**To:** design team
**Subject:** kick-off, wearable robotic hand kit

A science-toy label wants a kit from which a child of 8 to 14 builds a robotic hand, wears it on the right arm and works it with the fingers. It sells through toy chains and school suppliers, who review the range every year and drop kits that come back broken. We plan for 30,000 kits a year.

**What it must do**
- Have four fingers and a thumb, each following the wearer's own.
- Reach at least 200 mm beyond the wearer's fingertips.
- Hold a cylinder of 60 mm diameter and 75 g.
- Take a hard pull of 15 N from each digit. At that pull a finger's knuckle, over 90°, and the thumb's base, over 105°, must each turn with at least 100 N mm.
- Close fully within 50 mm of movement by the wearer's finger.
- Open by itself when the child lets go, also palm down.

**Who wears it**
Palms are 63 to 80 mm wide, wrists 130 to 200 mm round, and middle fingers up to 80 mm long.

**Limits**
- At most 450 mm long, 170 mm wide with the thumb out, and 350 g.
- No batteries.
- Built and taken apart with bare hands, without glue or tools.
- Whatever wears out can be changed at home, with things that any shop sells.
- Brightly coloured from the box, with nothing to paint.
- Indoor use, with knocks and short drops; EN 71 for this age group.

**Our means**
We have the usual toy-maker's shop: moulding, printing, knife and laser cutting, routing, sewing, light presswork, assembly and packing. Our suppliers cover paperboard, timber, plastics, textiles, wire goods, springs, magnets and small hardware.

Please come back with a layout, the load cases and a verdict on each point above.

## Design

## What a child's finger has to move

The 75 g load weighs 0.74 N. In the worst case one straight finger carries it all at its tip. With a finger of 91 mm, that asks 0.74 × 91 = 67 N mm at the knuckle, so the required 100 N mm governs.

The same load hangs 306 mm ahead of the wearer's knuckles. It puts 0.23 N m on the arm, or 3.3 N on two straps 68 mm apart. The kit's own 2.6 N comes on top, and its balance point has yet to be worked out.

All this comes from a 15 N pull, so friction and return force are what I have to watch.

## Ahead of the wearer's hand

| Choice | Taken | Alternative, and why it loses |
|---|---|---|
| Place | Hand ahead of the wearer's, on a common frame | Frame over the wearer's own fingers: its tips end near theirs, far short of 200 mm |
| Curling | One tendon through all joints of a digit | Linkage with fixed ratios: once one segment meets the cylinder, the others stop too |
| Finger input | Ring hung from a lever | Ring straight on the tendon: hangs slack at rest, and saves no travel |
| Return | A rubber band at each joint | One elastic along the finger: a curled knuckle tightens it at every other joint |
| Structure | Slotted 3 mm plywood | Corrugated card of 3 mm: its flutes are some 6 mm wide, against a 3.5 mm wall round a pivot. Moulded plastic: a cavity for each of some 40 shapes |
| Thumb | Points out and back | The same 89 mm straight out from its base: 173 mm overall, over the limit |

The back plate is 100 mm wide and runs from the cuff to the knuckles. Two rails stiffen its rear part and leave 100 mm for a palm of up to 80 mm. The palm plate, two ribs and two sides close a box under its front half.

## Fingers that wrap

Segments of 40, 25 and 26 mm reach about a third of the way round a 60 mm cylinder, and the thumb closes on its other side. The joints turn 90°, 80° and 50°.

Each segment is a cap on two cheeks and a spine. Behind, it ends in a tongue of three boards, 9 mm wide, on a 4 mm pin. With 0.2 mm of play in the hole, the tongue rocks 0.2/9 = 1.3° each way. A single board would rock 3.8° and let a fingertip sway 11 mm, against a 4 mm gap between fingers.

Pin load is tendon plus band, about 21 N. The bending moment is 21 × (12.6/4 − 9/8) = 43 N mm, or 7 MPa in the pin.

Each joint has one no. 10 band, doubled, and its seats set the force:
- **Knuckle:** 13 N mm when straight, twice what the finger's weight asks.
- **Outer joints:** 2.5 N × 7.4 mm = 18 N mm.

The tendon, 8.3 mm under the pivots, therefore starts the knuckle at about 1.5 N and the outer joints at 2.2 N. The knuckle closes first and the finger wraps.

## From ring to fingertip

Curling a finger takes up 45 mm of tendon. The lever swings 50° and gives about 46 mm. Its ring eye, 53 mm from the shaft, moves 2 × 53 × sin 25° = 45 mm. At 49 mm it would move only 41 mm, but leave a closed knuckle about 98 N mm, before friction on its pin.

| Joint | 75 g at the tip asks | 15 N gives, net of band, friction 0.2 |
|---|---|---|
| Knuckle | 67 N mm | about 113 straight, 102 when it alone has closed, 110 with the whole finger curled |
| Middle joint, straight | 38 N mm | about 108 |
| End joint, straight | 19 N mm | about 108 |
| Thumb base | 60 N mm | about 118 straight, 99 in mid-swing, where its band resists most |
| Thumb end | 30 N mm | about 60 curled, an estimate |

For the knuckle at the start, the ring pulls the lever at an arm of 49.3 mm and the tendon resists at 41 mm: 15 N × 49.3/41 = 18.0 N in the tendon. The bend at the guide rib leaves about 16.0 N, and 16.0 × 8.3 − 13 = 120 N mm. Friction on the pin, which carries tendon and band, takes 0.2 × (16 + 2) N × 2 mm = 7 of that, and leaves 113.

All four levers turn on one shaft, between liners that leave 0.3 mm on each side. A green band lifts each lever until its flat rests on the back plate.

## A thumb that meets the index finger

The thumb's base is hinged 25° askew to its end, so it swings forward along the index finger's lane. Its tendon unwinds from a drum at an arm of 11 mm, and the pull moves 32 mm. A tooth on each flange stops it at 105°. The pads are tilted 30°, so that thumb and index finger meet on foam before they meet on wood.

## Boards that hold without glue

| Pieces | Material | Process | What it asks of the shape |
|---|---|---|---|
| Plates, rails, ribs, levers, rings, all segment boards (163 a kit) | 3 mm plywood | Laser-cut, coloured ones from printed sheet | Flat outlines, holes of 2.2 mm or more |
| 13 pivot pins, thumb pin, lever shaft | Acetal | Injection-moulded | Round, with head and collar groove |
| 15 collars | Rubber | Die-cut | Plain ring |
| 5 fingertip pads, arm pad | Foam | Die-cut | 3 mm sheet, slotted |
| 18 bands, cord, two straps | Rubber no. 10, 1 mm waxed polyester, 20 mm hook-and-loop | Bought | Standard sizes |

Slots are 0.08 mm smaller than their tabs, and barbs bring the grip to 0.38 mm. Printing before cutting keeps ink out of the fits.

Caps must come off to change a band, so their cheeks carry a spring leg 1.2 mm wide and 12.5 mm long. Snapping past 0.44 mm strains it by 1.5 × 1.2 × 0.44/12.5² = 0.5 %.

Most boards are cut with the face grain along the x axis of their outline. The cord guides and the hand bar bend along their y axis, so they are cut turned on the sheet.

## Cords

There is no wiring. Each finger tendon is tied round the guide in its fingertip, runs in a straight lane to the guide rib and is woven through three holes in its lever. That sets its length without a clamp. The rings hang on cords and follow the fingers sideways.

## Building it, and changing a band

1. Build the fingers, hook on their bands, snap on the caps and plug the fingers into the back plate.
2. Build the palm with the thumb and slide it into the knuckle lugs' notches, which locks them.
3. Add the hangers, the wrist rib with its liners, the levers, the shaft and the green bands.
4. Thread the straps through the arm plate and pad while the sides are open. Add the stays, this arm rest, the cuff, rails and hand bar, and latch on the cross straps.
5. Thread the tendons and tie on the rings and the thumb pull.

A fingernail frees a cap. Knuckle bands are reached through windows in the palm plate.

## Verdict on the brief

- **Five digits follow the wearer's:** met, with four rings and a thumb pull.
- **Reach, 200 mm:** met, 226 mm with an 80 mm middle finger.
- **Length, 450 mm; width, 170 mm:** met, 398 and 153 mm.
- **Mass, 350 g:** met on an estimate of 260 g; to be weighed.
- **100 N mm at 15 N:** missed by the thumb's base, not shown for the knuckles. With friction taken as 0.2, a knuckle has least when it has closed while the outer joints are still straight. With the ring's eye 49 mm from the shaft that would be about 98; at 53 mm it is 98 × 53/49 = 106 N mm. The pin takes 4 of that, and 102 is too close to rest on a guessed friction, which has to be measured. The thumb's base has 104 − 5 = 99; with the palm up, the thumb's own weight brings that to about 95. Its drum must grow: an arm of 12 mm would add some 12 N mm, for 2 mm more travel.
- **60 mm, 75 g:** to be tested. The thumb presses with 99/81 = 1.2 N; two faces at friction 0.4 hold 1.0 N against 0.74 N.
- **Travel, 50 mm:** met, 45 mm for fingers and 32 mm for the thumb.
- **Opens by itself:** met on paper, as the bands lift twice a finger's weight and three times the thumb's; to be tested with worn cords and bands long left stretched.
- **Wearer sizes:** met for palm width, finger length and straps; a 250 mm strap leaves about 38 mm to close on a 200 mm wrist. The heel of the hand has 39.5 mm between pad and hand bar, which is to be tried with the thickest hands, as are the bores of the rings, 18 mm, and thumb pull, 19 mm; what is tight must be opened up.
- **No batteries, colour:** met.
- **Household spares:** met for bands, cords and straps, and pads can be cut from craft foam; missed for the rubber collars and for worn barbs. A no. 10 band looped tightly into the pin's groove should replace a collar, and a slip of paper beside a worn tab should restore its grip; both have to be tried before release.
- **Bare hands, no glue:** no glue is needed; whether a child can push the barbed tabs home, and pull them apart again, is to be tested.
- **Knocks, drops and EN 71:** to be tested. Caps, rails and knuckle tongues have rounded corners. So have the tabs that stand 3 mm out of the rails, cuff and keys: theirs are rounded to 1.5 mm, as the 0.5 mm lead-ins of the other tabs would leave them sharp to the hand. Cut flush, they would leave nothing to push on when the frame is taken apart. The latch hooks stand 1.8 mm out of the caps and cross straps with square corners, which must be rounded too.
- **30,000 a year:** not costed. Cutting 163 boards a kit is long laser work, and the main weakness of this choice; its time and cost have to be worked out before release.

Other weak spots:
- Fingertips can sway 3.7 mm each way, so two that lean together touch; if they catch, the caps must be narrower.
- The latch legs come near their limit when the cut is at its worst; leg and hook must be resized for that case.
- The thumb pull has no guide or stop of its own, and needs one if it strays in trials.
- A thin card needs an estimated 8 to 10 N of pull to hold.
- New straps mean opening the frame.

design.py (build123d, millimetres) builds the pieces and their assembly, and ends with product, the parts list, where each made piece names the folder of its shop programs. Its other words: bodies: what moves as one, the first standing still; joins: how the copies of a body hold; joints: a tree, each at 0 in the pose drawn; stops: copies that meet at the end of a range; couples: gears, screws, belts and cables; springs: their two ends; cables: drawn only; order: each copy with the way it comes from, and how far; show: about six seconds of the product at work; stands: false if it is held, hung or bolted down; yearly: how many are made in a year; spec: the ratings, loads, sizes and flows of such a product; tools: tool points with their payload. Part 1 of 2:

FILE: design.py
"""Wearable robotic hand kit: slot-together plywood, five tendon-driven digits, rubber-band return.

The hand is laid out with X towards the fingertips, Y towards the thumb and Z out of its back; WORN stands it on edge.
A piece of a digit has its own pivot at the origin, x along the digit and y towards the back.
"""

from math import acos, atan2, ceil, cos, degrees, hypot, radians, sin, tan

from build123d import *


# Board and its joints
BOARD = 3  # the sheets are sorted to within 0.1, and the laser cuts to within 0.1
GRAIN_ALONG_Y = ("Cord guide", "Hand bar")  # these bend along their y, so they lie turned on the sheet; all others have the face grain along x
GRIP = 0.08  # a slot is so much smaller than its tab
BARB, BARB_L = 0.15, 1.2  # on both edges of a tab or notch: they bring the grip there to 0.38, and to 0.18 at the loose limit
SLIP = 0.3  # where boards only pass or catch each other
LEAD_IN = 0.5  # on the corners of each tab, save those that the hand meets
CORNER, SMALL_CORNER = 1.5, 1  # on corners that the hand meets
TAB = 15
TAB_PROUD = 3  # tabs stand so far out of the rails and the cuff
TENON = 9  # at the ends of the ribs
NECK, KEY_W, KEY_BRIDGE = 9, 16, 4  # a keyed tab and its key
LATCH_W, LATCH_L, LATCH_SLIT = 1.2, 12.5, 1.2  # a spring leg at the end of a tab, slim because it runs across the face grain; a fingernail frees it
CATCH, CATCH_PLAY, CATCH_LAND, CATCH_RISE = 0.4, 0.1, 0.3, 1.8  # its hook, over the board that it holds
SMALL_HOLE = 2.2  # the least that the laser cuts in this board

# Pivots: a tongue of three boards turns on a pin that is pressed into its fork, and so rocks by 1.3 degrees each way
PIN_D, PIVOT_HOLE, SHAFT_HOLE = 4, 4.2, 4.3
FORK_HOLE = PIN_D - GRIP
PIN_HEAD_D, PIN_HEAD, PIN_RIM = 7, 1.5, 0.8
JOURNAL_D, JOURNAL_HOLE = 4.6, 4.8  # the thumb's horn turns on a thicker length of its pin, whose shoulder stops on the bracket
PIN_GROOVE_D, PIN_TIP, PIN_TIP_D, PIN_LAND = 3, 1.3, 2.6, 0.3
COLLAR_D, COLLAR = 9, 1.5
END_PLAY = 0.4
SIDE_PLAY = 0.3  # on each side of a tongue or lever
EYE_R, EYE_GAP, EYE_PLATE_R = 5.5, 0.7, 4.5
DROP = 12  # a pivot lies so far under the top of its cap
UNDER = DROP - BOARD
CHEEK_Y = 2 * BOARD + SIDE_PLAY
STACK = 2 * CHEEK_Y + BOARD

# Digits
PITCH = 26
KNUCKLE_END = {"index": 85, "middle": 95, "ring": 85, "little": 66}
LANE = {finger: (1.5 - k) * PITCH for k, finger in enumerate(KNUCKLE_END)}
FOLDED = ("middle", "ring")
FIRST, SECOND, TIP, THUMB_TIP = 40, 25, 26, 41  # pivot to pivot, or to the tip
KNUCKLE_CURL, SECOND_CURL, TIP_CURL, THUMB_CURL, THUMB_TIP_CURL = 90, 80, 50, 105, 60
KNUCKLE_LAP, JOINT_LAP = 10, 2  # a cap reaches so far over the next pivot
CAP_W, TONGUE_W = 22, 20
HEEL_RELIEF = 5  # degrees between the cheeks' upper shoulders when the caps butt
CHEEK_BELOW, TIP_BELOW, TIP_R = 7, 9, 3
CHEEK_TAB, CHEEK_TAB_BACK, LUG_TAB_BACK = 13, 13.5, 12.5  # ..._BACK: so far behind the next pivot
SPINE_TAB, SPINE_BACK, SPINE_END_BACK = 6, 14, 9.5
TIP_TAB_BACK, CAP_HOLE_OFF, END_POST = 12, 6.5, 8
HORN_SLOT_W, HORN_SLOT_BACK, KNUCKLE_NOTCH = 6, 9.5, 5
LUG_BACK, LUG_FOOT_FRONT, PALM_EDGE_BACK = 24, 8, 13

# The thumb points out and back. Its base is hinged askew, so that it swings forward along the index finger's lane and meets that finger's pad
THUMB_JOINT, THUMB_ANGLE = (-28, 60), 135  # its end joint
THUMB_AT, THUMB_SWEEP = (7, 27), 160  # its base
DRUM_R, FLANGE_R, STOP_TOOTH = 10.5, 12.5, 13.5  # the tendon turns on a drum about the base
ROOT_L, ROOT_GUIDE, ROOT_TAB, ROOT_NOTCH = 25, 16, 20, 3
WING_L, WING_W, THUMB_HORN_Y, THUMB_HORN_SLOT, THUMB_HORN_TOP = 27, 24, 19, 4, 8.5
BRACKET_NECK, BRACKET_POST, DRUM_SLOT_BACK = (-13, 6), (-6, 4), 10

# Return bands: one red no. 10 band, doubled, at each joint; its seats set its force
BAND, BAND_WALL, BAND_KINK = 1.6, 2 * 0.8, 0.3
ANCHOR_BACK, ANCHOR_LOW = 25, 2  # its rear seat lies so far behind the pivot
KNUCKLE_SEAT = (-5, 6.4)  # stretched 40 to 110 %: 13 N mm lift twice the finger's weight; 1.5 to 2.0 N of tendon curl the knuckle
JOINT_SEAT = (-3, 7.4)  # stretched 50 to 115 %: the outer joints wait for 2.2 N of tendon, so the knuckle closes first and the finger wraps
THUMB_SEAT = (-6, 5.7)  # stretched 60 to 140 %: 16 N mm lift three times the thumb's weight; 1.4 to 3.1 N of tendon swing its base
SPINE_TOP = JOINT_SEAT[1] - BAND / 2
HORN_W, HORN_TOP = 3, 10
GREEN_BAND, GREEN_BAND_BEND = 1.3, 1.2

# Tendons and pads
CORD_D, CORD_EYE, CORD_BELOW, CORD_BEND = 1, 3, 7.7, 3
GUIDE_EYE = SMALL_HOLE  # in a cord guide, where it leaves wood on both sides of the neck
CORD_ARM = CORD_BELOW + (GUIDE_EYE - CORD_D) / 2  # a taut tendon rides at the bottom of its eyes
GUIDE_BAR, GUIDE_TENON, HALF_LAP = 5, 4, 0.5  # a guide's bar passes through the boards beside a spine, and its tenons through the cheeks
GUIDE_NECK, GUIDE_BELOW = 4.7, 11.5  # its eye hangs under them
TIP_GUIDE = SECOND - SPINE_BACK
FOAM, FOAM_SLOT = 3, 2.2
PAD_L, PAD_HOLE, PAD_PEG, PAD_PEG_DEEP = 10.5, 3.2, (3.6, 4.6), 2  # the peg is a dovetail
PAD_TILT = 30  # towards the tip, so that the pads of thumb and index finger meet before their cheeks do

# Back plate, rails and cuff
HALF = 50
PLATE_REAR = -218
CUFF_X = PLATE_REAR + BOARD / 2
RAIL_TAB_X = (-204, -152, -104, -58)
CUFF_TAB_Y = 27
NOTCH_BACK = 7  # the notches between the knuckle tongues
HOOK_X, HOOK_L, HOOK_W, HOOK_NECK, HOOK_CUT = -76, 11, 16, 5, 3
VENT_X, VENT_L, VENT_W = (21, 26), 16, 2.5
RAIL_Y = HALF + BOARD / 2
RAIL_TOP, RAIL_BOTTOM, RAIL_NOSE, RAIL_CHIN = 3, -22, -35, -42
RAIL_REAR, RAIL_HEEL = -222, -27
CROSS_STRAP_X, CROSS_STRAP_W, CROSS_STRAP_L = (-176, -92), 20, 113
BAR_X, BAR_Z, BAR_W = -170, -65, 22  # the hand bar
LOBE_ROOT, LOBE_TIP, LOBE_BOTTOM, LOBE_R = 38, 28, -72, 5
STAY_X, STAY_Y = -160.5, 44.5
RIB_TENON_Z = -12
WRIST_RIB_X, GUIDE_RIB_X, KNUCKLE_RIB_X = -151, -46.5, 26.5
RIB_TAB_Y, RIB_WINDOW, LANE_WINDOW = 26, (18, 7), (10, 15.5)
RIB_EYE_Z, THUMB_EYE = -17, (44.5, -10)  # where the tendons pass the guide rib
CUFF_BOTTOM = -31

# The wearer's hand, 63 to 80 wide, lies with its back on the pad, its heel over the bar and its knuckles at x = -130
ARM_TOP, ARM_REAR, ARM_FRONT = -18, CUFF_X + BOARD / 2, -119
ARM_TAB_X, ARM_PAD_TAB_X = (RAIL_TAB_X[0], -163), -184
ARM_WINDOW_X, ARM_WINDOW = -171, (28, 64)
STRAP_W, STRAP_T, STRAP_SLOT, STRAP_LAP = 20, 1.5, 22, 24  # for 20 mm hook-and-loop tape
WRIST_STRAP_X, WRIST_SLOT_Y, WRIST = -201, 15, (54, 38)  # each strap closes round a limb of this width and depth
PALM_STRAP_X, PALM_SLOT_Y, PALM = -133, 26, (74, 26)  # the web of the thumb bears on its rear edge, and takes the pull of the rings

# Palm
PALM_TOP = -24
PALM_HALF = HALF - BOARD
PALM_REAR, PALM_FRONT = -51, 51
PALM_TAB_X = (39.5, -7.5)
THUMB_GAP, THUMB_ARCH = 1.5, 2  # beside the thumb's flap, and over it
PALM_WINDOW = (-40, 21, -41, -6)  # a finger reaches the tendons through it
BAND_WINDOW, BAND_WINDOW_INSET = (16, 12), 2.5  # behind a knuckle's band
PEG_FOOT, PEG_DEEP = 6, 10  # the peg for the thumb's band

# Ring levers: 37 mm at the ring's cord curl a finger through 180 degrees, and 45 mm all the way
HANGER_X, HANGER_FRONT, HANGER_BELOW = -135.5, 6, 4
HANGER_TENON, HANGER_TENON_Z, LINER_TENON_Z = 4, -7.5, -13.5
WRIST_FACE = WRIST_RIB_X + BOARD / 2
LINER_FRONT, LINER_BELOW = 18, 8
LEVER_X, LEVER_SWING = -113, 50
LEVER_HUB, LEVER_ARM, LEVER_FLAT, LEVER_TIP_R = 8, 12, (8, 18), 4.5
LEVER_SEAT, LEVER_NOTCH_DEEP = (12, -8), 3  # of its band
LEVER_EYE, LEVER_CORD, LEVER_DROOP = (53, 1.5), (53, -14), 40  # where the ring's cord is tied, and where the tendon leaves
ADJUSTER_D, ADJUSTER_PITCH = 2.5, 6  # three holes in which the tendon's length is set
RING_BORE, RING_D, RING_EYE, RING_EYE_R = 18, 22.8, 13, 4
RING_PITCH = 23.4  # the rings hang on cords, and follow the wearer's fingers sideways
RING_HANG, RING_LEAN = 42, (20, 38)  # from the lever's eye, set by a knot; degrees behind the vertical, at rest and pulled

# Thumb pull: a link that hangs on the thumb's tendon, and turns and swings as the wearer's thumb draws it
PULL_EYE, PULL_Y, PULL_SLOPE = (-116, -56), HALF - BOARD / 2 - SLIP, 33
PULL_BORE, PULL_WALL, PULL_L, PULL_TIP_R = 19, 4.5, 52, 5


def polar(r, angle):
    return Vector(r * cos(radians(angle)), r * sin(radians(angle)))


def tangent(point, centre, r, side):
    """Where a line from the point touches the circle, on one side or the other."""
    dx, dy = point[0] - centre[0], point[1] - centre[1]
    touch = Vector(centre) + polar(r, degrees(atan2(dy, dx) + side * acos(r / hypot(dx, dy))))
    return touch.X, touch.Y


def curled(point, angle):
    """Where a point of a segment lies once its joint has curled."""
    return Vector(point).rotate(Axis.Z, -angle)


def seen(frame, x, y):
    """Where a point of the frame lies in the plane."""
    return tuple((frame * Pos(x, y)).position)[:2]


def take_up(guide, angle):
    """The length of tendon that a joint draws in between two guides."""
    behind, ahead = Vector(-SPINE_BACK + BOARD / 2, -CORD_ARM), Vector(guide - BOARD / 2, -CORD_ARM)
    return (ahead - behind).length - (curled(ahead, angle) - behind).length


DRUM_ARM = DRUM_R + CORD_D / 2
PULL_TRAVEL = ceil(DRUM_ARM * radians(THUMB_CURL) + take_up(TIP_GUIDE, THUMB_TIP_CURL))
ROOT = {finger: Pos(end - KNUCKLE_LAP, LANE[finger]) for finger, end in KNUCKLE_END.items()}
THUMB_ROOT = Pos(*THUMB_AT) * Rot(0, 0, THUMB_SWEEP)
THUMB_KINK = THUMB_ROOT.inverse() * Pos(*THUMB_JOINT) * Rot(0, 0, THUMB_ANGLE)  # the end joint, from the base
THUMB_STACK = STACK / 2 + THUMB_HORN_Y + BOARD / 2 + SIDE_PLAY
PEG_BACK = (seen(THUMB_ROOT, 0, THUMB_HORN_Y)[0] - KNUCKLE_RIB_X) / cos(radians(THUMB_SWEEP))  # the knuckle rib lies so far behind the thumb's horn
PEG_Y = seen(THUMB_ROOT, -PEG_BACK, THUMB_HORN_Y)[1]
SHAFT_STACK = LANE["index"] - LANE["little"] + STACK
UP, DOWN, RIGHT, LEFT = 0, 180, -90, 90


# Features that the board pieces share
def both_edges(edge):
    return [*edge, *[(-x, y) for x, y in reversed(edge)]]


def tab(x, y, width, way=UP, reach=BOARD):
    """A tab that rises from (x, y), with lead-ins and barbs."""
    w, middle = width / 2, BOARD / 2
    edge = [(w, 0), (w, middle - BARB_L / 2), (w + BARB, middle), (w, middle + BARB_L / 2), (w, reach - LEAD_IN), (w - LEAD_IN, reach)]
    with Locations(Pos(x, y) * Rot(0, 0, way)):
        Polygon(*both_edges(edge), align=None)


def proud_tab(x, y, way, reach=BOARD + TAB_PROUD):
    """A tab that stands out where the hand meets it, and so has rounded corners."""
    tab(x, y, TAB, way)
    with Locations(Pos(x, y) * Rot(0, 0, way)), Locations((0, reach / 2)):
        RectangleRounded(TAB, reach, CORNER)


def latched_tab(x, y, width):
    """A tab whose front end is a spring leg, with a hook that snaps over the board."""
    front, top = x + width / 2, y + BOARD
    back, root, hook = front - LATCH_W, top - LATCH_L, top + CATCH_PLAY
    tab(x, y, width)
    for edge in (back - LATCH_SLIT / 2, front + LATCH_SLIT / 2):
        with Locations((edge, top)):
            SlotOverall(2 * LATCH_L, LATCH_SLIT, rotation=90, mode=Mode.SUBTRACT)
    Polygon((back, root), (front, root), (front, hook), (front + CATCH, hook), (front + CATCH, hook + CATCH_LAND), (front - CATCH_PLAY, top + CATCH_RISE), (back, top + CATCH_RISE), align=None)


def keyed_tab(x, y, way):
    """A tab that passes a wall, with a neck for the key and a head behind it."""
    proud_tab(x, y, way, 3 * BOARD)
    with Locations(Pos(x, y) * Rot(0, 0, way)), Locations((-TAB / 2, 1.5 * BOARD), (TAB / 2, 1.5 * BOARD)):
        Rectangle(TAB - NECK, BOARD + SLIP, mode=Mode.SUBTRACT)


def slot(x, y, wide, high):
    """The slot or mortise that grips a tab of this size."""
    with Locations((x, y)):
        Rectangle(wide - GRIP, high - GRIP, mode=Mode.SUBTRACT)


def notch(x, y, width, deep, way, grips=True):
    """An open slot with lead-ins that grips a board or neck between two barbs, or only catches it; (x, y) is its floor."""
    w, middle = (width - GRIP if grips else width + SLIP) / 2, (deep - LEAD_IN) / 2
    barb = [(w, middle - BARB_L / 2), (w - BARB, middle), (w, middle + BARB_L / 2)] * grips
    with Locations(Pos(x, y) * Rot(0, 0, way)):
        Polygon(*both_edges([(w, 0), *barb, (w, deep - LEAD_IN), (w + LEAD_IN, deep)]), align=None, mode=Mode.SUBTRACT)


def hole(x, y, d):
    with Locations((x, y)):
        Circle(d / 2, mode=Mode.SUBTRACT)


def patch(x0, x1, y0, y1, mode=Mode.ADD):
    with Locations(((x0 + x1) / 2, (y0 + y1) / 2)):
        Rectangle(abs(x1 - x0), abs(y1 - y0), mode=mode)


def window(x, y, wide, high, radius=BOARD):
    with Locations((x, y)):
        RectangleRounded(wide, high, radius, mode=Mode.SUBTRACT)


def round_off(sketch, corners, radius=CORNER):
    fillet([sketch.vertices().sort_by_distance(Vector(c))[0] for c in corners], radius)


def joint_seat(pivot, cheek_tab, cheek_back, marked=True):
    """In a cap or plate, behind a pivot: slots for two cheeks and the spine, and the slot in which the next horn swings."""
    for y in (-CHEEK_Y, CHEEK_Y):
        slot(pivot - cheek_back, y, cheek_tab, BOARD)
    slot(pivot - SPINE_BACK, 0, SPINE_TAB, BOARD)
    with Locations((pivot + KNUCKLE_LAP, 0)):
        SlotOverall(2 * (KNUCKLE_LAP + HORN_SLOT_BACK), HORN_SLOT_W, mode=Mode.SUBTRACT)
    if marked:
        hole(pivot - SPINE_BACK - CAP_HOLE_OFF, 0, SMALL_HOLE)


def heel(lap, lean, below):
    """The rear corners of a cheek: its lower shoulder stops the joint when curled; when it is straight, the caps butt."""
    return [(UNDER * tan(atan2(lap, UNDER) + radians(HEEL_RELIEF)), UNDER), (0, 0), (below * tan(radians(lean)), -below)]


def toe(pivot, lap, lean):
    """The front corners of a cheek or lug; the next cheek meets the lower shoulder."""
    return [(pivot - CHEEK_BELOW * tan(radians(lean)), -CHEEK_BELOW), (pivot, 0), (pivot + lap, UNDER)]


def guide_mortise(x, high=GUIDE_TENON):
    slot(x, 0, BOARD, high)


def guide_lap(x):
    notch(x, HALF_LAP, BOARD, EYE_R + HALF_LAP, DOWN)


def fork_eye(pivot):
    """The eye of a cheek or lug, with the mortise for the cord guide behind it."""
    with Locations((pivot, 0)):
        Circle(EYE_R)
    hole(pivot, 0, FORK_HOLE)
    guide_mortise(pivot - SPINE_BACK)


def horned_eye(seat, top=HORN_TOP, bore=PIVOT_HOLE):
    """The eye of a spine, with the horn that takes the return band."""
    front, floor = seat[0] - BAND_WALL / 2, seat[1] - BAND / 2
    Circle(EYE_R)
    Polygon((front - HORN_W, floor), (-EYE_R, 0), (0, 0), (0, floor), (front, floor), (front, top), (front - HORN_W, top), align=None)
    hole(0, 0, bore)


def band_post(pivot):
    """The front of a spine: the post that anchors the next band and plugs into the cap, over the lap for the cord guide."""
    patch(pivot - ANCHOR_BACK, pivot - SPINE_END_BACK, ANCHOR_LOW + BOARD, UNDER)
    tab(pivot - SPINE_BACK, UNDER, SPINE_TAB)
    guide_lap(pivot - SPINE_BACK)


def pad_seat(length):
    """The slanted underside of a fingertip; x runs along it from its middle."""
    return Pos(length - PAD_L, -TIP_BELOW) * Rot(0, 0, PAD_TILT) * Pos(PAD_L / 2, 0)


def fingertip(length):
    return [seen(pad_seat(length), -PAD_L / 2, 0), seen(pad_seat(length), PAD_L / 2, 0), (length, 0)]


def flap_outline(gap=0):
    """The thumb's flap, from its base: a strip as wide as a cap, and a wing that reaches the horn."""
    def corner(side):
        return seen(THUMB_KINK, JOINT_LAP, side * (CAP_W / 2 + gap))

    def edge(side, x):
        return x, corner(side)[1] + (x - corner(side)[0]) * tan(radians(THUMB_ANGLE - THUMB_SWEEP))

    return [edge(-1, KNUCKLE_LAP), corner(-1), corner(1), edge(1, WING_L + gap), (WING_L + gap, WING_W + gap), (KNUCKLE_LAP, WING_W + gap)]


def strap_slots():
    for x, y in ((WRIST_STRAP_X, WRIST_SLOT_Y), (PALM_STRAP_X, PALM_SLOT_Y)):
        for side in (-1, 1):
            window(x, side * y, STRAP_SLOT, BOARD, LEAD_IN)


# Frame
def make_back_plate():
    fingers = list(KNUCKLE_END)
    with BuildPart() as part:
        with BuildSketch() as sketch:
            patch(PLATE_REAR, 0, -HALF, HALF)
            for finger, end in KNUCKLE_END.items():  # knuckle tongues
                patch(0, end, -HALF if finger == "little" else LANE[finger] - TONGUE_W / 2, HALF if finger == "index" else LANE[finger] + TONGUE_W / 2)
            for one, other in zip(fingers, fingers[1:]):
                patch(0, min(KNUCKLE_END[one], KNUCKLE_END[other]) - NOTCH_BACK, LANE[one], LANE[other])
            round_off(sketch, [(end, LANE[finger] + side * CAP_W / 2) for finger, end in KNUCKLE_END.items() for side in (-1, 1)], SMALL_CORNER)
            for side, way in ((1, UP), (-1, DOWN)):
                for x in RAIL_TAB_X:
                    proud_tab(x, side * HALF, way)
                slot(STAY_X, side * STAY_Y, TAB, BOARD)
            with Locations(*ROOT.values()):
                joint_seat(0, TAB, LUG_TAB_BACK)
            with Locations(*[(0, y) for y in LANE.values()]):
                for y in (-CHEEK_Y, CHEEK_Y):  # hangers
                    slot(HANGER_X, y, TAB, BOARD)
                patch(HOOK_X, HOOK_X + HOOK_L, -HOOK_W / 2, HOOK_W / 2, Mode.SUBTRACT)  # T-hooks for the lever bands
                patch(HOOK_X, HOOK_X + HOOK_CUT, -HOOK_NECK / 2, HOOK_NECK / 2)
                patch(HOOK_X + HOOK_CUT, HOOK_X + HOOK_L - HOOK_CUT, HOOK_CUT - HOOK_W / 2, HOOK_W / 2 - HOOK_CUT)
            with Locations(*[(x, 0) for x in VENT_X]):  # vents in the back of the hand
                SlotOverall(VENT_L, VENT_W, rotation=90, mode=Mode.SUBTRACT)
        extrude(amount=BOARD)
    return part.part


def rail():
    lobe = [(BAR_X - LOBE_ROOT / 2, RAIL_HEEL), (BAR_X - LOBE_TIP / 2, LOBE_BOTTOM), (BAR_X + LOBE_TIP / 2, LOBE_BOTTOM), (BAR_X + LOBE_ROOT / 2, RAIL_BOTTOM)]
    ends = [(RAIL_CHIN, RAIL_BOTTOM), (RAIL_NOSE, -BOARD), (RAIL_NOSE, RAIL_TOP), (RAIL_REAR, RAIL_TOP), (RAIL_REAR, RAIL_HEEL)]
    with BuildPart() as part:
        with BuildSketch() as sketch:
            Polygon(*lobe, *ends, align=None)
            round_off(sketch, lobe, LOBE_R)
            round_off(sketch, ends, BOARD)
            for x in CROSS_STRAP_X:
                latched_tab(x, RAIL_TOP, TAB)
            for x in RAIL_TAB_X:
                slot(x, -BOARD / 2, TAB, BOARD)
            for x in (CUFF_X, WRIST_RIB_X, GUIDE_RIB_X):
                slot(x, RIB_TENON_Z, BOARD, TENON)
            for x in ARM_TAB_X:
                slot(x, ARM_TOP - BOARD / 2, TAB, BOARD)
            with Locations((ARM_PAD_TAB_X, ARM_TOP - BOARD - FOAM / 2)):  # squeezes the pad's tongue
                Rectangle(TAB, FOAM_SLOT, mode=Mode.SUBTRACT)
            slot(BAR_X, BAR_Z, TAB, BOARD)
        extrude(amount=BOARD)
    return part.part


def make_thumb_rail():
    return rail()


def make_outer_rail():
    return rail()


def make_cross_strap():  # snaps on the rails' tabs across the back, and keeps the rails from spreading
    with BuildPart() as part:
        with BuildSketch():
            RectangleRounded(CROSS_STRAP_W, CROSS_STRAP_L, SMALL_CORNER)
            for y in (-RAIL_Y, RAIL_Y):
                slot(0, y, TAB, BOARD)
        extrude(amount=BOARD)
    return part.part


def make_cuff():
    with BuildPart() as part:
        with BuildSketch() as sketch:
            with BuildLine():
                Polyline((-HALF, CUFF_BOTTOM), (-HALF, -BOARD), (HALF, -BOARD), (HALF, CUFF_BOTTOM))
                ThreePointArc((HALF, CUFF_BOTTOM), (0, ARM_TOP - BOARD - FOAM), (-HALF, CUFF_BOTTOM))  # clears the wrist
            make_face()
            round_off(sketch, [(-HALF, CUFF_BOTTOM), (HALF, CUFF_BOTTOM)])
            for side, way in ((1, RIGHT), (-1, LEFT)):
                tab(side * HALF, RIB_TENON_Z, TENON, way)
                slot(side * CUFF_TAB_Y, ARM_TOP - BOARD / 2, TAB, BOARD)
        extrude(amount=BOARD)
    return part.part


def make_wrist_rib():
    with BuildPart() as part:
        with BuildSketch():
            patch(-HALF, HALF, ARM_TOP, -BOARD)
            for side, way in ((1, RIGHT), (-1, LEFT)):
                tab(side * HALF, RIB_TENON_Z, TENON, way)
            for lane in LANE.values():
                for side in (-1, 1):
                    slot(lane + side * CHEEK_Y, HANGER_TENON_Z, BOARD, HANGER_TENON)
                    slot(lane + side * (CHEEK_Y - BOARD), LINER_TENON_Z, BOARD, HANGER_TENON)
        extrude(amount=BOARD)
    return part.part


def make_stay():  # ties the arm plate to the back plate
    with BuildPart() as part:
        with BuildSketch():
            patch(-TAB / 2 - BOARD, TAB / 2, ARM_TOP, -BOARD)
            tab(0, -BOARD, TAB)
            tab(-BOARD / 2, ARM_TOP, TENON, DOWN)
        extrude(amount=BOARD)
    return part.part


def make_arm_plate():
    with BuildPart() as part:
        with BuildSketch() as sketch:
            patch(ARM_REAR, ARM_FRONT, -HALF, HALF)
            round_off(sketch, [(ARM_FRONT, -HALF), (ARM_FRONT, HALF)], LOBE_R)
            for side, way in ((1, UP), (-1, DOWN)):
                for x in ARM_TAB_X:
                    proud_tab(x, side * HALF, way)
                proud_tab(ARM_REAR, side * CUFF_TAB_Y, LEFT)
                slot(STAY_X - BOARD / 2, side * STAY_Y, TENON, BOARD)
            strap_slots()
            window(ARM_WINDOW_X, 0, *ARM_WINDOW, LOBE_R)
        extrude(amount=BOARD)
    return part.part


def make_arm_pad():
    with BuildPart() as part:
        with BuildSketch() as sketch:
            patch(ARM_REAR, ARM_FRONT, -HALF, HALF)
            round_off(sketch, [(x, y) for x in (ARM_REAR, ARM_FRONT) for y in (-HALF, HALF)], LOBE_R)
            patch(ARM_PAD_TAB_X - TAB / 2, ARM_PAD_TAB_X + TAB / 2, -HALF - BOARD, HALF + BOARD)
            round_off(sketch, [(ARM_PAD_TAB_X + x, y) for x in (-TAB / 2, TAB / 2) for y in (-HALF - BOARD, HALF + BOARD)], SMALL_CORNER)
            strap_slots()
        extrude(amount=FOAM)
    return part.part


def make_hand_bar():  # lies under the heel of the wearer's hand
    with BuildPart() as part:
        with BuildSketch():
            RectangleRounded(BAR_W, 2 * HALF, CORNER)
            for side, way in ((1, UP), (-1, DOWN)):
                proud_tab(0, side * HALF, way)
        extrude(amount=BOARD)
    return part.part


def make_key():
    with BuildPart() as part:
        with BuildSketch() as sketch:
            patch(-KEY_W / 2, KEY_W / 2, -KEY_BRIDGE, 2 * BOARD)
            fillet(sketch.vertices(), CORNER)
            notch(0, 0, NECK, 2 * BOARD, UP)
        extrude(amount=BOARD)
    return part.part


def strap(slot_y, wide, deep):
    """Passes over the arm plate and down through two slots, and closes on itself round the limb."""
    top, inner = ARM_TOP - BOARD - FOAM - STRAP_T, slot_y - BOARD / 2
    bottom = top + STRAP_T - deep
    with BuildPart() as part:
        with BuildSketch():
            for grow, mode in ((STRAP_T, Mode.ADD), (0, Mode.SUBTRACT)):
                with Locations((0, (top + bottom) / 2)):
                    RectangleRounded(wide + 2 * grow, top - bottom + 2 * grow, (top - bottom) / 3 + grow, mode=mode)
            with Locations((0, (ARM_TOP + top + STRAP_T) / 2)):
                RectangleRounded(2 * (inner + STRAP_T), ARM_TOP - top + STRAP_T, STRAP_T / 2)
            patch(-inner, inner, top - STRAP_T, ARM_TOP, Mode.SUBTRACT)
            patch(-STRAP_LAP / 2, STRAP_LAP / 2, bottom - 2 * STRAP_T, bottom - STRAP_T)
        extrude(amount=STRAP_W / 2, both=True)
    return part.part


def make_wrist_strap():
    return strap(WRIST_SLOT_Y, *WRIST)


def make_palm_strap():
    return strap(PALM_SLOT_Y, *PALM)


# Palm
def make_palm_plate():
    x0, x1, y0, y1 = PALM_WINDOW
    with BuildPart() as part:
        with BuildSketch():
            for finger, y in LANE.items():  # each step of the front edge enters the notches of two lugs
                patch(PALM_REAR, KNUCKLE_END[finger] - KNUCKLE_LAP - PALM_EDGE_BACK - SLIP, max(y - PITCH / 2, -PALM_HALF), min(y + PITCH / 2, PALM_HALF))
            keyed_tab(PALM_TAB_X[0], PALM_HALF, UP)
            for x in PALM_TAB_X:
                keyed_tab(x, -PALM_HALF, DOWN)
            for x in (GUIDE_RIB_X, KNUCKLE_RIB_X):
                for y in (-RIB_TAB_Y, RIB_TAB_Y):
                    slot(x, y, BOARD, TAB)
            slot(KNUCKLE_RIB_X, PEG_Y, BOARD, PEG_FOOT)
            window((x0 + x1) / 2, (y0 + y1) / 2, x1 - x0, y1 - y0, LOBE_R)
            for finger in ("index", "middle", "ring"):  # the little finger's band is reached through the large window
                with Locations(ROOT[finger]):
                    window(-ANCHOR_BACK - BAND_WINDOW[0] / 2, -BAND_WINDOW_INSET * (finger == "index"), *BAND_WINDOW)
            with Locations(THUMB_ROOT):  # room for the thumb's flap, drum and horn, and the slots of its brackets
                Polygon(*flap_outline(THUMB_GAP), align=None, mode=Mode.SUBTRACT)
                patch(KNUCKLE_LAP, WING_L, -WING_W, 0, Mode.SUBTRACT)
                patch(-DRUM_SLOT_BACK, WING_L, BOARD / 2 - CHEEK_Y - GRIP, CHEEK_Y - BOARD / 2 + GRIP, Mode.SUBTRACT)
                patch(-DRUM_SLOT_BACK, WING_L, THUMB_HORN_Y - THUMB_HORN_SLOT / 2, THUMB_HORN_Y + THUMB_HORN_SLOT / 2, Mode.SUBTRACT)
                for y in (-CHEEK_Y, CHEEK_Y):
                    slot(sum(BRACKET_NECK) / 2, y, BRACKET_NECK[1] - BRACKET_NECK[0], BOARD)
        extrude(amount=BOARD)
    return part.part


def rib_outline(reach):
    patch(-PALM_HALF, PALM_HALF, PALM_TOP, -BOARD)
    for side, way in ((1, RIGHT), (-1, LEFT)):
        tab(side * PALM_HALF, RIB_TENON_Z, TENON, way, reach)
        tab(side * RIB_TAB_Y, PALM_TOP, TAB, DOWN)


def make_guide_rib():
    with BuildPart() as part:
        with BuildSketch():
            rib_outline(2 * BOARD)
            for y in LANE.values():
                hole(y, RIB_EYE_Z, CORD_EYE)
            hole(*THUMB_EYE, CORD_EYE)
            with Locations((0, RIB_TENON_Z)), GridLocations(PITCH, 0, 3, 1):
                SlotOverall(*RIB_WINDOW, mode=Mode.SUBTRACT)
        extrude(amount=BOARD)
    return part.part


def make_knuckle_rib():  # the tendons pass freely through its windows; its peg anchors the band of the thumb's base
    seat = PALM_TOP - DROP + THUMB_SEAT[1] - BAND / 2
    with BuildPart() as part:
        with BuildSketch():
            rib_outline(BOARD)
            for y in LANE.values():
                window(y, -2 * BOARD - LANE_WINDOW[1] / 2, *LANE_WINDOW, CORNER)
            tab(PEG_Y, PALM_TOP, PEG_FOOT, DOWN, PEG_DEEP)
            for side in (-1, 1):
                patch(PEG_Y + side * BOARD / 2, PEG_Y + side * PEG_FOOT, seat, PALM_TOP - BOARD, Mode.SUBTRACT)
        extrude(amount=BOARD)
    return part.part


def palm_side(thumb_side):
    bottom, arch, step = PALM_TOP - 2 * BOARD, PALM_TOP + THUMB_ARCH, KNUCKLE_RIB_X - BOARD
    underside = [(PALM_REAR, arch), (step - 2 * BOARD, arch), (step, bottom)] if thumb_side else [(PALM_REAR, bottom)]
    with BuildPart() as part:
        with BuildSketch() as sketch:
            Polygon(*underside, (PALM_FRONT, bottom), (PALM_FRONT, -BOARD), (PALM_REAR, -BOARD), align=None)
            round_off(sketch, [*underside, (PALM_FRONT, bottom)])
            for x in (GUIDE_RIB_X, KNUCKLE_RIB_X):
                slot(x, RIB_TENON_Z, BOARD, TENON)
            for x in PALM_TAB_X[:1] if thumb_side else PALM_TAB_X:
                slot(x, PALM_TOP - BOARD / 2, TAB, BOARD)
        extrude(amount=BOARD)
    return part.part


def make_thumb_palm_side():
    return palm_side(True)


def make_outer_palm_side():
    return palm_side(False)


# Knuckles
def make_knuckle_lug():
    foot = PALM_TOP + DROP - 2 * BOARD
    with BuildPart() as part:
        with BuildSketch() as sketch:
            Polygon((-LUG_BACK, UNDER), (-LUG_BACK, foot), (-LUG_FOOT_FRONT, foot), (-LUG_FOOT_FRONT, -CHEEK_BELOW), *toe(0, KNUCKLE_LAP, KNUCKLE_CURL / 2), align=None)
            round_off(sketch, [(-LUG_BACK, foot), (-LUG_FOOT_FRONT, foot)])
            round_off(sketch, [(KNUCKLE_LAP, UNDER)], LEAD_IN)
            fork_eye(0)
            tab(-LUG_TAB_BACK, UNDER, TAB)
            notch(-PALM_EDGE_BACK, foot + 1.5 * BOARD, BOARD, LUG_BACK - PALM_EDGE_BACK, LEFT, grips=False)  # the palm plate locks it in
        extrude(amount=BOARD)
    return part.part


def make_band_anchor():  # a band is folded round its open rear end, and both bights go over the horn
    lip, floor = -ANCHOR_BACK - BAND_WALL, KNUCKLE_SEAT[1] - BAND / 2
    with BuildPart() as part:
        with BuildSketch():
            Polygon((lip, floor), (lip, ANCHOR_LOW), (-SPINE_BACK - 1.5 * BOARD, -EYE_R), (-SPINE_END_BACK, -EYE_R), (-SPINE_END_BACK, floor), align=None)
            band_post(0)
        extrude(amount=BOARD)
    return part.part


def make_cord_guide():  # ties the boards of a tongue together and spaces two cheeks
    half = CHEEK_Y - BOARD / 2
    with BuildPart() as part:
        with BuildSketch():
            patch(-half, half, half - GUIDE_BELOW, -GUIDE_NECK)
            with Locations((0, half - GUIDE_BELOW)):
                Circle(half)
            patch(-half, half, -GUIDE_NECK, 0, Mode.SUBTRACT)
            patch(-BOARD / 2, BOARD / 2, -GUIDE_NECK, GUIDE_BAR / 2)
            for side, way in ((1, RIGHT), (-1, LEFT)):
                tab(side * BOARD / 2, 0, GUIDE_BAR, way, BOARD + SIDE_PLAY)
                tab(side * half, 0, GUIDE_TENON, way)
            notch(0, HALF_LAP, BOARD, GUIDE_BAR / 2 - HALF_LAP, UP)
            hole(0, -CORD_BELOW, GUIDE_EYE)
        extrude(amount=BOARD)
    return part.part


# Thumb base
def make_thumb_bracket():  # drops through the palm plate onto its shoulders, and the back plate keeps it down
    (rear, front), (post_rear, post_front) = BRACKET_NECK, BRACKET_POST
    shoulder, top = DROP + BOARD, DROP - PALM_TOP - BOARD
    with BuildPart() as part:
        with BuildSketch() as sketch:
            Polygon((rear, UNDER), tangent((rear, UNDER), (0, 0), EYE_R, 1), tangent((front, UNDER), (0, 0), EYE_R, -1), (front, UNDER), align=None)
            Circle(EYE_R)
            patch(rear, front, UNDER, DROP)
            patch(rear - BOARD, front + BOARD, DROP, shoulder)
            patch(post_rear, post_front, shoulder, top)
            round_off(sketch, [(post_rear, shoulder), (post_front, shoulder), (post_rear, top), (post_front, top)])
            hole(0, 0, FORK_HOLE)
        extrude(amount=BOARD)
    return part.part


def make_thumb_flap():  # the cap of the thumb's first segment
    outline = flap_outline()
    with BuildPart() as part:
        with BuildSketch() as sketch:
            Polygon(*outline, align=None)
            round_off(sketch, outline, SMALL_CORNER)
            for y in (-BOARD, BOARD):
                notch(KNUCKLE_LAP + ROOT_NOTCH, y, BOARD, ROOT_NOTCH, LEFT)
            slot(ROOT_TAB, THUMB_HORN_Y, SPINE_TAB, BOARD)
            with Locations(THUMB_KINK):
                joint_seat(0, CHEEK_TAB, CHEEK_TAB_BACK, marked=False)
        extrude(amount=BOARD)
    return part.part


def make_thumb_flange():  # keeps the tendon on the drum; its jaw grips the flap, and its tooth meets the palm plate at full curl
    top = DROP + BOARD
    tooth = [tuple(curled(corner, -THUMB_CURL))[:2] for corner in ((0, UNDER), (-STOP_TOOTH, UNDER), (-STOP_TOOTH, UNDER - BOARD), (-FLANGE_R, 0), (0, 0))]
    with BuildPart() as part:
        with BuildSketch():
            Circle(FLANGE_R)
            Polygon((0, -EYE_PLATE_R), (ROOT_L, -EYE_PLATE_R), (ROOT_L, top), (KNUCKLE_LAP, top), (0, FLANGE_R), align=None)
            Polygon(*tooth, align=None)
            notch(KNUCKLE_LAP + ROOT_NOTCH, UNDER + BOARD / 2, BOARD, ROOT_L - KNUCKLE_LAP - ROOT_NOTCH, RIGHT)
            guide_mortise(ROOT_GUIDE, GUIDE_BAR)
            hole(0, 0, PIVOT_HOLE)
        extrude(amount=BOARD)
    return part.part


def make_thumb_drum():  # the tendon unwinds from it without sliding
    with BuildPart() as part:
        with BuildSketch():
            Circle(DRUM_R)
            patch(0, ROOT_L, -EYE_R, UNDER)
            guide_lap(ROOT_GUIDE)
            hole(0, 0, PIVOT_HOLE)
        extrude(amount=BOARD)
    return part.part


def make_thumb_horn():  # rides on the pin beside the brackets, where its band is in the open, and so keeps the flap in the jaws
    floor = THUMB_SEAT[1] - BAND / 2
    with BuildPart() as part:
        with BuildSketch():
            Polygon((0, floor), (0, -EYE_R), (ROOT_L, ANCHOR_LOW), (ROOT_L, UNDER), (KNUCKLE_LAP + ROOT_NOTCH, UNDER), align=None)
            horned_eye(THUMB_SEAT, THUMB_HORN_TOP, JOURNAL_HOLE)
            tab(ROOT_TAB, UNDER, SPINE_TAB)
        extrude(amount=BOARD)
    return part.part


# Segments: a tongue of three boards straddles a cord guide between two cheeks; the cap snaps on, and comes off to change a band
def cheek(length, lap, lean, next_lean):
    with BuildPart() as part:
        with BuildSketch():
            Polygon(*heel(lap, lean, CHEEK_BELOW), *toe(length, JOINT_LAP, next_lean), align=None)
            hole(0, 0, 2 * (EYE_R + EYE_GAP))
            fork_eye(length)
            latched_tab(length - CHEEK_TAB_BACK, UNDER, CHEEK_TAB)
        extrude(amount=BOARD)
    return part.part


def end_cheek(length, lean):
    with BuildPart() as part:
        with BuildSketch() as sketch:
            Polygon(*heel(JOINT_LAP, lean, TIP_BELOW), *fingertip(length), (length, UNDER), align=None)
            round_off(sketch, [(length, 0)], TIP_R)
            hole(0, 0, 2 * (EYE_R + EYE_GAP))
            guide_mortise(TIP_GUIDE)
            latched_tab(length - TIP_TAB_BACK, UNDER, CHEEK_TAB)
        extrude(amount=BOARD)
    return part.part


def spine(length, seat):
    with BuildPart() as part:
        with BuildSketch():
            patch(0, length - SPINE_END_BACK, -EYE_R, seat[1] - BAND / 2)
            horned_eye(seat)
            band_post(length)
        extrude(amount=BOARD)
    return part.part


def end_spine(length):
    post = length - TIP_TAB_BACK
    with BuildPart() as part:
        with BuildSketch() as sketch:
            Polygon((0, SPINE_TOP), (0, -EYE_R), (length - PAD_L, -EYE_R), *fingertip(length), (length, SPINE_TOP), align=None)
            round_off(sketch, [(length, 0), (length, SPINE_TOP)], TIP_R)
            round_off(sketch, fingertip(length)[:1], LEAD_IN)
            horned_eye(JOINT_SEAT)
            patch(post - END_POST / 2, post + END_POST / 2, SPINE_TOP, UNDER)
            tab(post, UNDER, SPINE_TAB)
            guide_lap(TIP_GUIDE)
            with Locations(pad_seat(length)):  # takes the pad
                Polygon(*both_edges([(PAD_PEG[1] / 2, -PAD_PEG_DEEP), (PAD_PEG[0] / 2, 0), (PAD_PEG[0] / 2, LEAD_IN)]), align=None)
        extrude(amount=BOARD)
    return part.part


def eye_plate(length):
    """Lies on each side of a spine, under the band, and widens its eye to the fork."""
    with BuildPart() as part:
        with BuildSketch():
            Circle(EYE_PLATE_R)
            patch(0, length - SPINE_END_BACK, -EYE_PLATE_R, EYE_PLATE_R)
            hole(0, 0, PIVOT_HOLE)
            guide_mortise(length - SPINE_BACK, GUIDE_BAR)
        extrude(amount=BOARD)
    return part.part


def cap(length, lap):
    knuckle = lap == KNUCKLE_LAP
    with BuildPart() as part:
        with BuildSketch() as sketch:
            patch(lap, length + JOINT_LAP, -CAP_W / 2, CAP_W / 2)
            fillet(sketch.vertices(), SMALL_CORNER)
            joint_seat(length, CHEEK_TAB, CHEEK_TAB_BACK, marked=knuckle)
            if knuckle:
                patch(lap, lap + KNUCKLE_NOTCH, -HORN_SLOT_W / 2, HORN_SLOT_W / 2, Mode.SUBTRACT)
        extrude(amount=BOARD)
    return part.part


def end_cap(length):
    post = length - TIP_TAB_BACK
    with BuildPart() as part:
        with BuildSketch() as sketch:
            patch(JOINT_LAP, length, -CAP_W / 2, CAP_W / 2)
            fillet(sketch.vertices(), CORNER)
            slot(post, 0, SPINE_TAB, BOARD)
            for side in (-1, 1):
                slot(post, side * CHEEK_Y, CHEEK_TAB, BOARD)
                hole(post + side * CAP_HOLE_OFF, 0, SMALL_HOLE)
        extrude(amount=BOARD)
    return part.part


def make_first_cheek():
    return cheek(FIRST, KNUCKLE_LAP, KNUCKLE_CURL / 2, SECOND_CURL / 2)


def make_second_cheek():  # a pair of these is also the fork of the thumb's end joint
    return cheek(SECOND, JOINT_LAP, SECOND_CURL / 2, TIP_CURL / 2)


def make_tip_cheek():
    return end_cheek(TIP, TIP_CURL / 2)


def make_thumb_cheek():
    return end_cheek(THUMB_TIP, THUMB_TIP_CURL - TIP_CURL / 2)


def make_first_spine():
    return spine(FIRST, KNUCKLE_SEAT)


def make_second_spine():
    return spine(SECOND, JOINT_SEAT)


def make_tip_spine():
    return end_spine(TIP)


def make_thumb_spine():
    return end_spine(THUMB_TIP)


def make_long_eye_plate():
    return eye_plate(FIRST)


def make_short_eye_plate():
    return eye_plate(SECOND)


def make_first_cap():
    return cap(FIRST, KNUCKLE_LAP)


def make_second_cap():
    return cap(SECOND, JOINT_LAP)


def make_tip_cap():
    return end_cap(TIP)


def make_thumb_cap():
    return end_cap(THUMB_TIP)


def make_tip_pad():
    with BuildPart() as part:
        with BuildSketch():
            RectangleRounded(PAD_L, STACK, CORNER)
            RectangleRounded(PAD_HOLE, BOARD, LEAD_IN, mode=Mode.SUBTRACT)
        extrude(amount=FOAM)
    return part.part


# Pivots
def pin(stack, journal=0):
    """The head's underside is at z = 0, and the collar's groove lies behind the stack; a journal under the head ends in a shoulder."""
    r, groove_r, head_r = PIN_D / 2, PIN_GROOVE_D / 2, PIN_HEAD_D / 2
    flange = -stack - COLLAR - END_PLAY
    tip = flange - PIN_TIP
    under_head = [(r, -journal), (JOURNAL_D / 2, -journal), (JOURNAL_D / 2, 0)] if journal else [(r, 0)]
    with BuildPart() as part:
        with BuildSketch(Plane.XZ):
            with BuildLine():
                Polyline((0, PIN_HEAD), (0, tip), (PIN_TIP_D / 2, tip), (r, flange - PIN_LAND), (r, flange), (groove_r, flange), (groove_r, -stack),
                         (r, -stack), *under_head, (head_r, 0), (head_r, PIN_RIM))
                TangentArc((0, PIN_HEAD), (head_r, PIN_RIM), tangent=(1, 0))
            make_face()
        revolve(axis=Axis.Z)
    return part.part


def make_pivot_pin():
    return pin(STACK)


def make_thumb_pin():
    return pin(THUMB_STACK, journal=THUMB_STACK - STACK)


def make_lever_shaft():  # carries all four levers, and lies between the rails
    return pin(SHAFT_STACK)


def make_collar():  # stretches over a pin's tip into its groove
    with BuildPart() as part:
        with BuildSketch():
            Circle(COLLAR_D / 2)
            hole(0, 0, PIN_GROOVE_D)
        extrude(amount=COLLAR)
    return part.part


# Rings
def hanger_arm(tenon_z, *front):
    """Reaches forward from its tenon in the wrist rib, over the palm strap, to the shaft."""
    rear = WRIST_FACE - LEVER_X
    Polygon((rear, UNDER), (rear, -HANGER_BELOW), *front, align=None)
    tab(rear, tenon_z + DROP, HANGER_TENON, LEFT)


def make_hanger():
    with BuildPart() as part:
        with BuildSketch():
            hanger_arm(HANGER_TENON_Z, (0, -HANGER_BELOW), (EYE_R, 0), (HANGER_FRONT, UNDER))
            Circle(EYE_R)
            tab(HANGER_X - LEVER_X, UNDER, TAB)
            hole(0, 0, SHAFT_HOLE)
        extrude(amount=BOARD)
    return part.part


def make_liner():  # plugs into the wrist rib beside its hanger, and keeps a lever in its lane
    step = ARM_FRONT - LEVER_X + SLIP
    corners = [(step, -LINER_BELOW), (HANGER_FRONT, -LINER_BELOW), (LINER_FRONT, 0), (LINER_FRONT, UNDER)]
    with BuildPart() as part:
        with BuildSketch() as sketch:
            hanger_arm(LINER_TENON_Z, (step, -HANGER_BELOW), *corners)
            round_off(sketch, corners)
            hole(0, 0, SHAFT_HOLE)
        extrude(amount=BOARD)
    return part.part


LEVER_ADJUSTER = Pos(*LEVER_CORD) * Rot(0, 0, -LEVER_DROOP)


def make_lever():  # its flat rests on the back plate; pulled, it is stopped by the tendon of the curled finger
    half, (near, far), r = LEVER_ARM / 2, LEVER_FLAT, LEVER_TIP_R
    floor = LEVER_SEAT[1] + GREEN_BAND / 2
    heel_y = floor - LEVER_NOTCH_DEEP
    neck = seen(LEVER_ADJUSTER, -2.5 * ADJUSTER_PITCH, -r)
    corners = [(near, heel_y), (far, heel_y), (far + LEVER_ARM / 2, neck[1]), neck]
    with BuildPart() as part:
        with BuildSketch() as sketch:
            Polygon((0, -LEVER_HUB), *corners, seen(LEVER_ADJUSTER, 0, -r), (LEVER_CORD[0] + r, LEVER_CORD[1]), (LEVER_EYE[0] + r, LEVER_EYE[1]),
                    (LEVER_EYE[0], half), (far + LEVER_ARM, half), (far, UNDER), (near, UNDER), (0, LEVER_HUB), align=None)
            round_off(sketch, corners[1:], BOARD)
            Circle(LEVER_HUB)
            with Locations(LEVER_EYE, LEVER_CORD):
                Circle(r)
            hole(0, 0, SHAFT_HOLE)
            patch(LEVER_SEAT[0] + GREEN_BAND / 2 - BOARD, LEVER_SEAT[0] + GREEN_BAND / 2, heel_y, floor, Mode.SUBTRACT)
            hole(*LEVER_EYE, ADJUSTER_D)
            with Locations(LEVER_ADJUSTER):
                for k in range(3):
                    hole(-k * ADJUSTER_PITCH, 0, ADJUSTER_D)
        extrude(amount=BOARD)
    return part.part


def teardrop(r, length, tip_r):
    """A round end at the origin, and a smaller one up the y axis."""
    flank = degrees(acos((r - tip_r) / length))
    side, tip = polar(r, 90 - flank), polar(tip_r, 90 - flank) + Vector(0, length)
    Circle(r)
    with Locations((0, length)):
        Circle(tip_r)
    Polygon(*both_edges([(side.X, side.Y), (tip.X, tip.Y)]), align=None)


def make_finger_ring():  # is tied to its lever through the small eye
    with BuildPart() as part:
        with BuildSketch():
            teardrop(RING_D / 2, RING_EYE, RING_EYE_R)
            hole(0, 0, RING_BORE)
            hole(0, RING_EYE, ADJUSTER_D)
        extrude(amount=BOARD)
    return part.part

def make_thumb_pull():
    with BuildPart() as part:
        with BuildSketch():
            with Locations(Rot(0, 0, RIGHT)):
                teardrop(PULL_BORE / 2 + PULL_WALL, PULL_L, PULL_TIP_R)
            hole(0, 0, PULL_BORE)
            for k in range(3):
                hole(PULL_L - k * ADJUSTER_PITCH, 0, ADJUSTER_D)
        extrude(amount=BOARD)
    return part.part


def anchored(seat, back=ANCHOR_BACK):
    """The middle of the bight behind the anchor."""
    return -back - BAND_WALL / 2, seat[1]


THUMB_ANCHOR = anchored(THUMB_SEAT, PEG_BACK + BOARD / 2)


def return_band(anchor, seat, curl=0):
    span = (curled(seat, curl) - Vector(anchor)).length
    with BuildPart() as part:
        with BuildSketch(), Locations((span / 2, 0)):
            RectangleRounded(span + BAND_WALL, BOARD + 2 * BAND_WALL, BAND_WALL + BAND_KINK)
            RectangleRounded(span - BAND_WALL, BOARD, BAND_KINK, mode=Mode.SUBTRACT)
        extrude(amount=BAND / 2, both=True)
    return part.part


def make_knuckle_band():
    return return_band(anchored(KNUCKLE_SEAT), KNUCKLE_SEAT)


def make_knuckle_band_curled():
    return return_band(anchored(KNUCKLE_SEAT), KNUCKLE_SEAT, KNUCKLE_CURL)


def make_joint_band():
    return return_band(anchored(JOINT_SEAT), JOINT_SEAT)


def make_joint_band_at_second_joint():
    return return_band(anchored(JOINT_SEAT), JOINT_SEAT, SECOND_CURL)


def make_joint_band_at_tip():
    return return_band(anchored(JOINT_SEAT), JOINT_SEAT, TIP_CURL)


def make_thumb_band():
    return return_band(THUMB_ANCHOR, THUMB_SEAT)


LEVER_BAND_TOP = (HOOK_X + GREEN_BAND / 2, 0, GREEN_BAND / 2)


def lever_band(swing):
    x, _, top = LEVER_BAND_TOP
    seat = curled(LEVER_SEAT, swing) + Vector(LEVER_X, -DROP)
    strand = [(x, (HOOK_NECK + GREEN_BAND) / 2, top), (x, (HOOK_NECK + GREEN_BAND) / 2, -BOARD - GREEN_BAND), (seat.X, (BOARD + GREEN_BAND) / 2, seat.Y)]
    with BuildPart() as part:
        with BuildLine() as path:
            FilletPolyline(*strand, *[(a, -b, c) for a, b, c in reversed(strand)], radius=GREEN_BAND_BEND, close=True)
        with BuildSketch(Plane(path.wire() @ 0, z_dir=path.wire() % 0)):
            Circle(GREEN_BAND / 2)
        sweep()
    return part.part


def make_lever_band():
    return lever_band(0)


def make_lever_band_pulled():
    return lever_band(LEVER_SWING)


# Places
WORN = Pos(0, 0, CROSS_STRAP_L / 2) * Rot(90, 0, 0)


def flat(frame, top, x=0):
    """Places a board that lies flat, its top at that height."""
    return frame * Pos(x, 0, top - BOARD)


def lengthwise(frame, y=0):
    """Places a board on edge along the hand, its middle at y."""
    return frame * Pos(0, y + BOARD / 2, 0) * Rot(90, 0, 0)


def across(frame, x):
    """Places a board on edge across the hand, its middle at x."""
    return frame * Pos(x - BOARD / 2, 0, 0) * Plane.YZ.location


def upright(frame, place):
    """A place in the sketch of a board that stands lengthwise in the frame."""
    return frame * Rot(90, 0, 0) * place * Rot(-90, 0, 0)


def pair(frames, y):
    return [lengthwise(frame, side * y) for frame in frames for side in (1, -1)]


def pin_at(frame, stack=STACK):
    return frame * Pos(0, stack / 2, 0) * Rot(-90, 0, 0)


def collar_at(frame, stack=STACK):
    return pin_at(frame, stack) * Pos(0, 0, -stack - COLLAR)


def band_at(pivot, anchor, seat, curl=0):
    run = curled(seat, curl) - Vector(anchor)
    return pivot * Pos(anchor[0], 0, anchor[1]) * Rot(0, -degrees(atan2(run.Y, run.X)), 0)


def key_at(x, y, underside):
    return lengthwise(WORN * Pos(x, 0, underside), y)


def ring_at(finger):
    """The middle of a ring, with z along its cord."""
    inward = LANE[finger] * (RING_PITCH / PITCH - 1)
    lean = RING_LEAN[finger in FOLDED] - LEVER_SWING * (finger in FOLDED)
    return LEVER_EYES[finger] * Rot(0, lean, 0) * Rot(degrees(atan2(inward, RING_HANG)), 0, 0) * Pos(0, 0, -RING_HANG)


class Segment:
    """One segment of a digit and the joint behind it: pivot is the joint on the piece before, frame the segment as it stands."""

    def __init__(self, digit, pivot, kind, joint, length, curl):
        self.digit, self.pivot, self.kind, self.length, self.curl = digit, pivot, kind, length, curl
        self.is_tip = kind in ("Tip", "Thumb")
        self.joint, self.body = f"{digit} {joint}", f"{digit} {'tip' if self.is_tip else kind.lower()} segment"
        self.angle = curl if digit in FOLDED else 0
        self.frame = pivot * Rot(0, self.angle, 0)
        self.guide = TIP_GUIDE if self.is_tip else length - SPINE_BACK
        self.pin = pivot * Rot(0, 0, 180 if LANE.get(digit, 0) < 0 else 0)  # heads outward, so that each pin can be drawn
        self.band = CURLED_BANDS[kind] if self.angle else "Knuckle band" if kind == "First" else "Joint band"
        self.seat, self.plate = (KNUCKLE_SEAT, "Long eye plate") if kind == "First" else (JOINT_SEAT, "Short eye plate")


CURLED_BANDS = {"First": "Knuckle band curled", "Second": "Joint band at second joint", "Tip": "Joint band at tip"}
FINGER = [("First", "knuckle", FIRST, KNUCKLE_CURL), ("Second", "second joint", SECOND, SECOND_CURL), ("Tip", "end joint", TIP, TIP_CURL)]
THUMB = [("Thumb", "end joint", THUMB_TIP, THUMB_TIP_CURL)]
KNUCKLES = {finger: WORN * root * Pos(0, 0, -DROP) for finger, root in ROOT.items()}
THUMB_BASE = WORN * THUMB_ROOT * Pos(0, 0, PALM_TOP - DROP)
THUMB_HORN = THUMB_BASE * Pos(0, THUMB_HORN_Y, 0)
FORKS = {**KNUCKLES, "thumb": THUMB_BASE * THUMB_KINK}
SEGMENTS = []
for digit, pivot in FORKS.items():
    for row in THUMB if digit == "thumb" else FINGER:
        SEGMENTS.append(Segment(digit, pivot, *row))
        pivot = SEGMENTS[-1].frame * Pos(SEGMENTS[-1].length, 0, 0)
TIPS = [s for s in SEGMENTS if s.is_tip]
PADS = [upright(s.frame, pad_seat(s.length)) for s in TIPS]
GUIDES = [*[across(s.frame, s.guide) for s in SEGMENTS], *[across(fork, -SPINE_BACK) for fork in FORKS.values()], across(THUMB_BASE, ROOT_GUIDE)]
HANGERS = {finger: WORN * Pos(LEVER_X, y, -DROP) for finger, y in LANE.items()}
LEVERS = {finger: at * Rot(0, LEVER_SWING * (finger in FOLDED), 0) for finger, at in HANGERS.items()}
LEVER_EYES = {finger: upright(at, Pos(*LEVER_EYE)) for finger, at in LEVERS.items()}
RINGS = {finger: ring_at(finger) for finger in LEVERS}
PULL = upright(WORN * Pos(0, PULL_Y, 0), Pos(*PULL_EYE) * Rot(0, 0, PULL_SLOPE))
THUMB_PIN = THUMB_BASE * Pos(0, (THUMB_STACK - STACK) / 2, 0)
SHAFT = WORN * Pos(LEVER_X, 0, -DROP)
COLLARS = [*[collar_at(s.pin) for s in SEGMENTS], collar_at(THUMB_PIN, THUMB_STACK), collar_at(SHAFT, SHAFT_STACK)]
KEYS = [key_at(PALM_TAB_X[0], RAIL_Y, PALM_TOP - BOARD), *[key_at(x, -RAIL_Y, PALM_TOP - BOARD) for x in PALM_TAB_X]]


def frames(kind):
    return [s.frame for s in SEGMENTS if kind in (s.kind, s.plate)]


def bands(name):
    return [band_at(s.pivot, anchored(s.seat), s.seat, s.angle) for s in SEGMENTS if s.band == name]


def copies(piece, places):
    return [place * piece for place in places]


if __name__ == "__main__":
    assembly = Compound(children=[
        flat(WORN, 0) * make_back_plate(),  # Back plate-1
        lengthwise(WORN, RAIL_Y) * make_thumb_rail(),  # Thumb rail-1
        lengthwise(WORN, -RAIL_Y) * make_outer_rail(),  # Outer rail-1
        *copies(make_cross_strap(), [flat(WORN, RAIL_TOP + BOARD, x) for x in CROSS_STRAP_X]),  # Cross strap
        across(WORN, CUFF_X) * make_cuff(),  # Cuff-1
        across(WORN, WRIST_RIB_X) * make_wrist_rib(),  # Wrist rib-1
        *copies(make_stay(), pair([WORN * Pos(STAY_X, 0, 0)], STAY_Y)),  # Stay
        flat(WORN, ARM_TOP) * make_arm_plate(),  # Arm plate-1
        flat(WORN, ARM_TOP - BOARD) * make_arm_pad(),  # Arm pad-1
        flat(WORN, BAR_Z + BOARD / 2, BAR_X) * make_hand_bar(),  # Hand bar-1
        *copies(make_key(), KEYS),  # Key
        WORN * Pos(WRIST_STRAP_X, 0, 0) * Plane.YZ.location * make_wrist_strap(),  # Wrist strap-1
        WORN * Pos(PALM_STRAP_X, 0, 0) * Plane.YZ.location * make_palm_strap(),  # Palm strap-1
        flat(WORN, PALM_TOP) * make_palm_plate(),  # Palm plate-1
        across(WORN, GUIDE_RIB_X) * make_guide_rib(),  # Guide rib-1
        across(WORN, KNUCKLE_RIB_X) * make_knuckle_rib(),  # Knuckle rib-1
        lengthwise(WORN, RAIL_Y - BOARD) * make_thumb_palm_side(),  # Thumb palm side-1
        lengthwise(WORN, BOARD - RAIL_Y) * make_outer_palm_side(),  # Outer palm side-1
        *copies(make_knuckle_lug(), pair(KNUCKLES.values(), CHEEK_Y)),  # Knuckle lug
        *copies(make_thumb_bracket(), pair([THUMB_BASE], CHEEK_Y)),  # Thumb bracket
        flat(THUMB_BASE, DROP) * make_thumb_flap(),  # Thumb flap-1
        *copies(make_thumb_flange(), pair([THUMB_BASE], BOARD)),  # Thumb flange
        lengthwise(THUMB_BASE) * make_thumb_drum(),  # Thumb drum-1
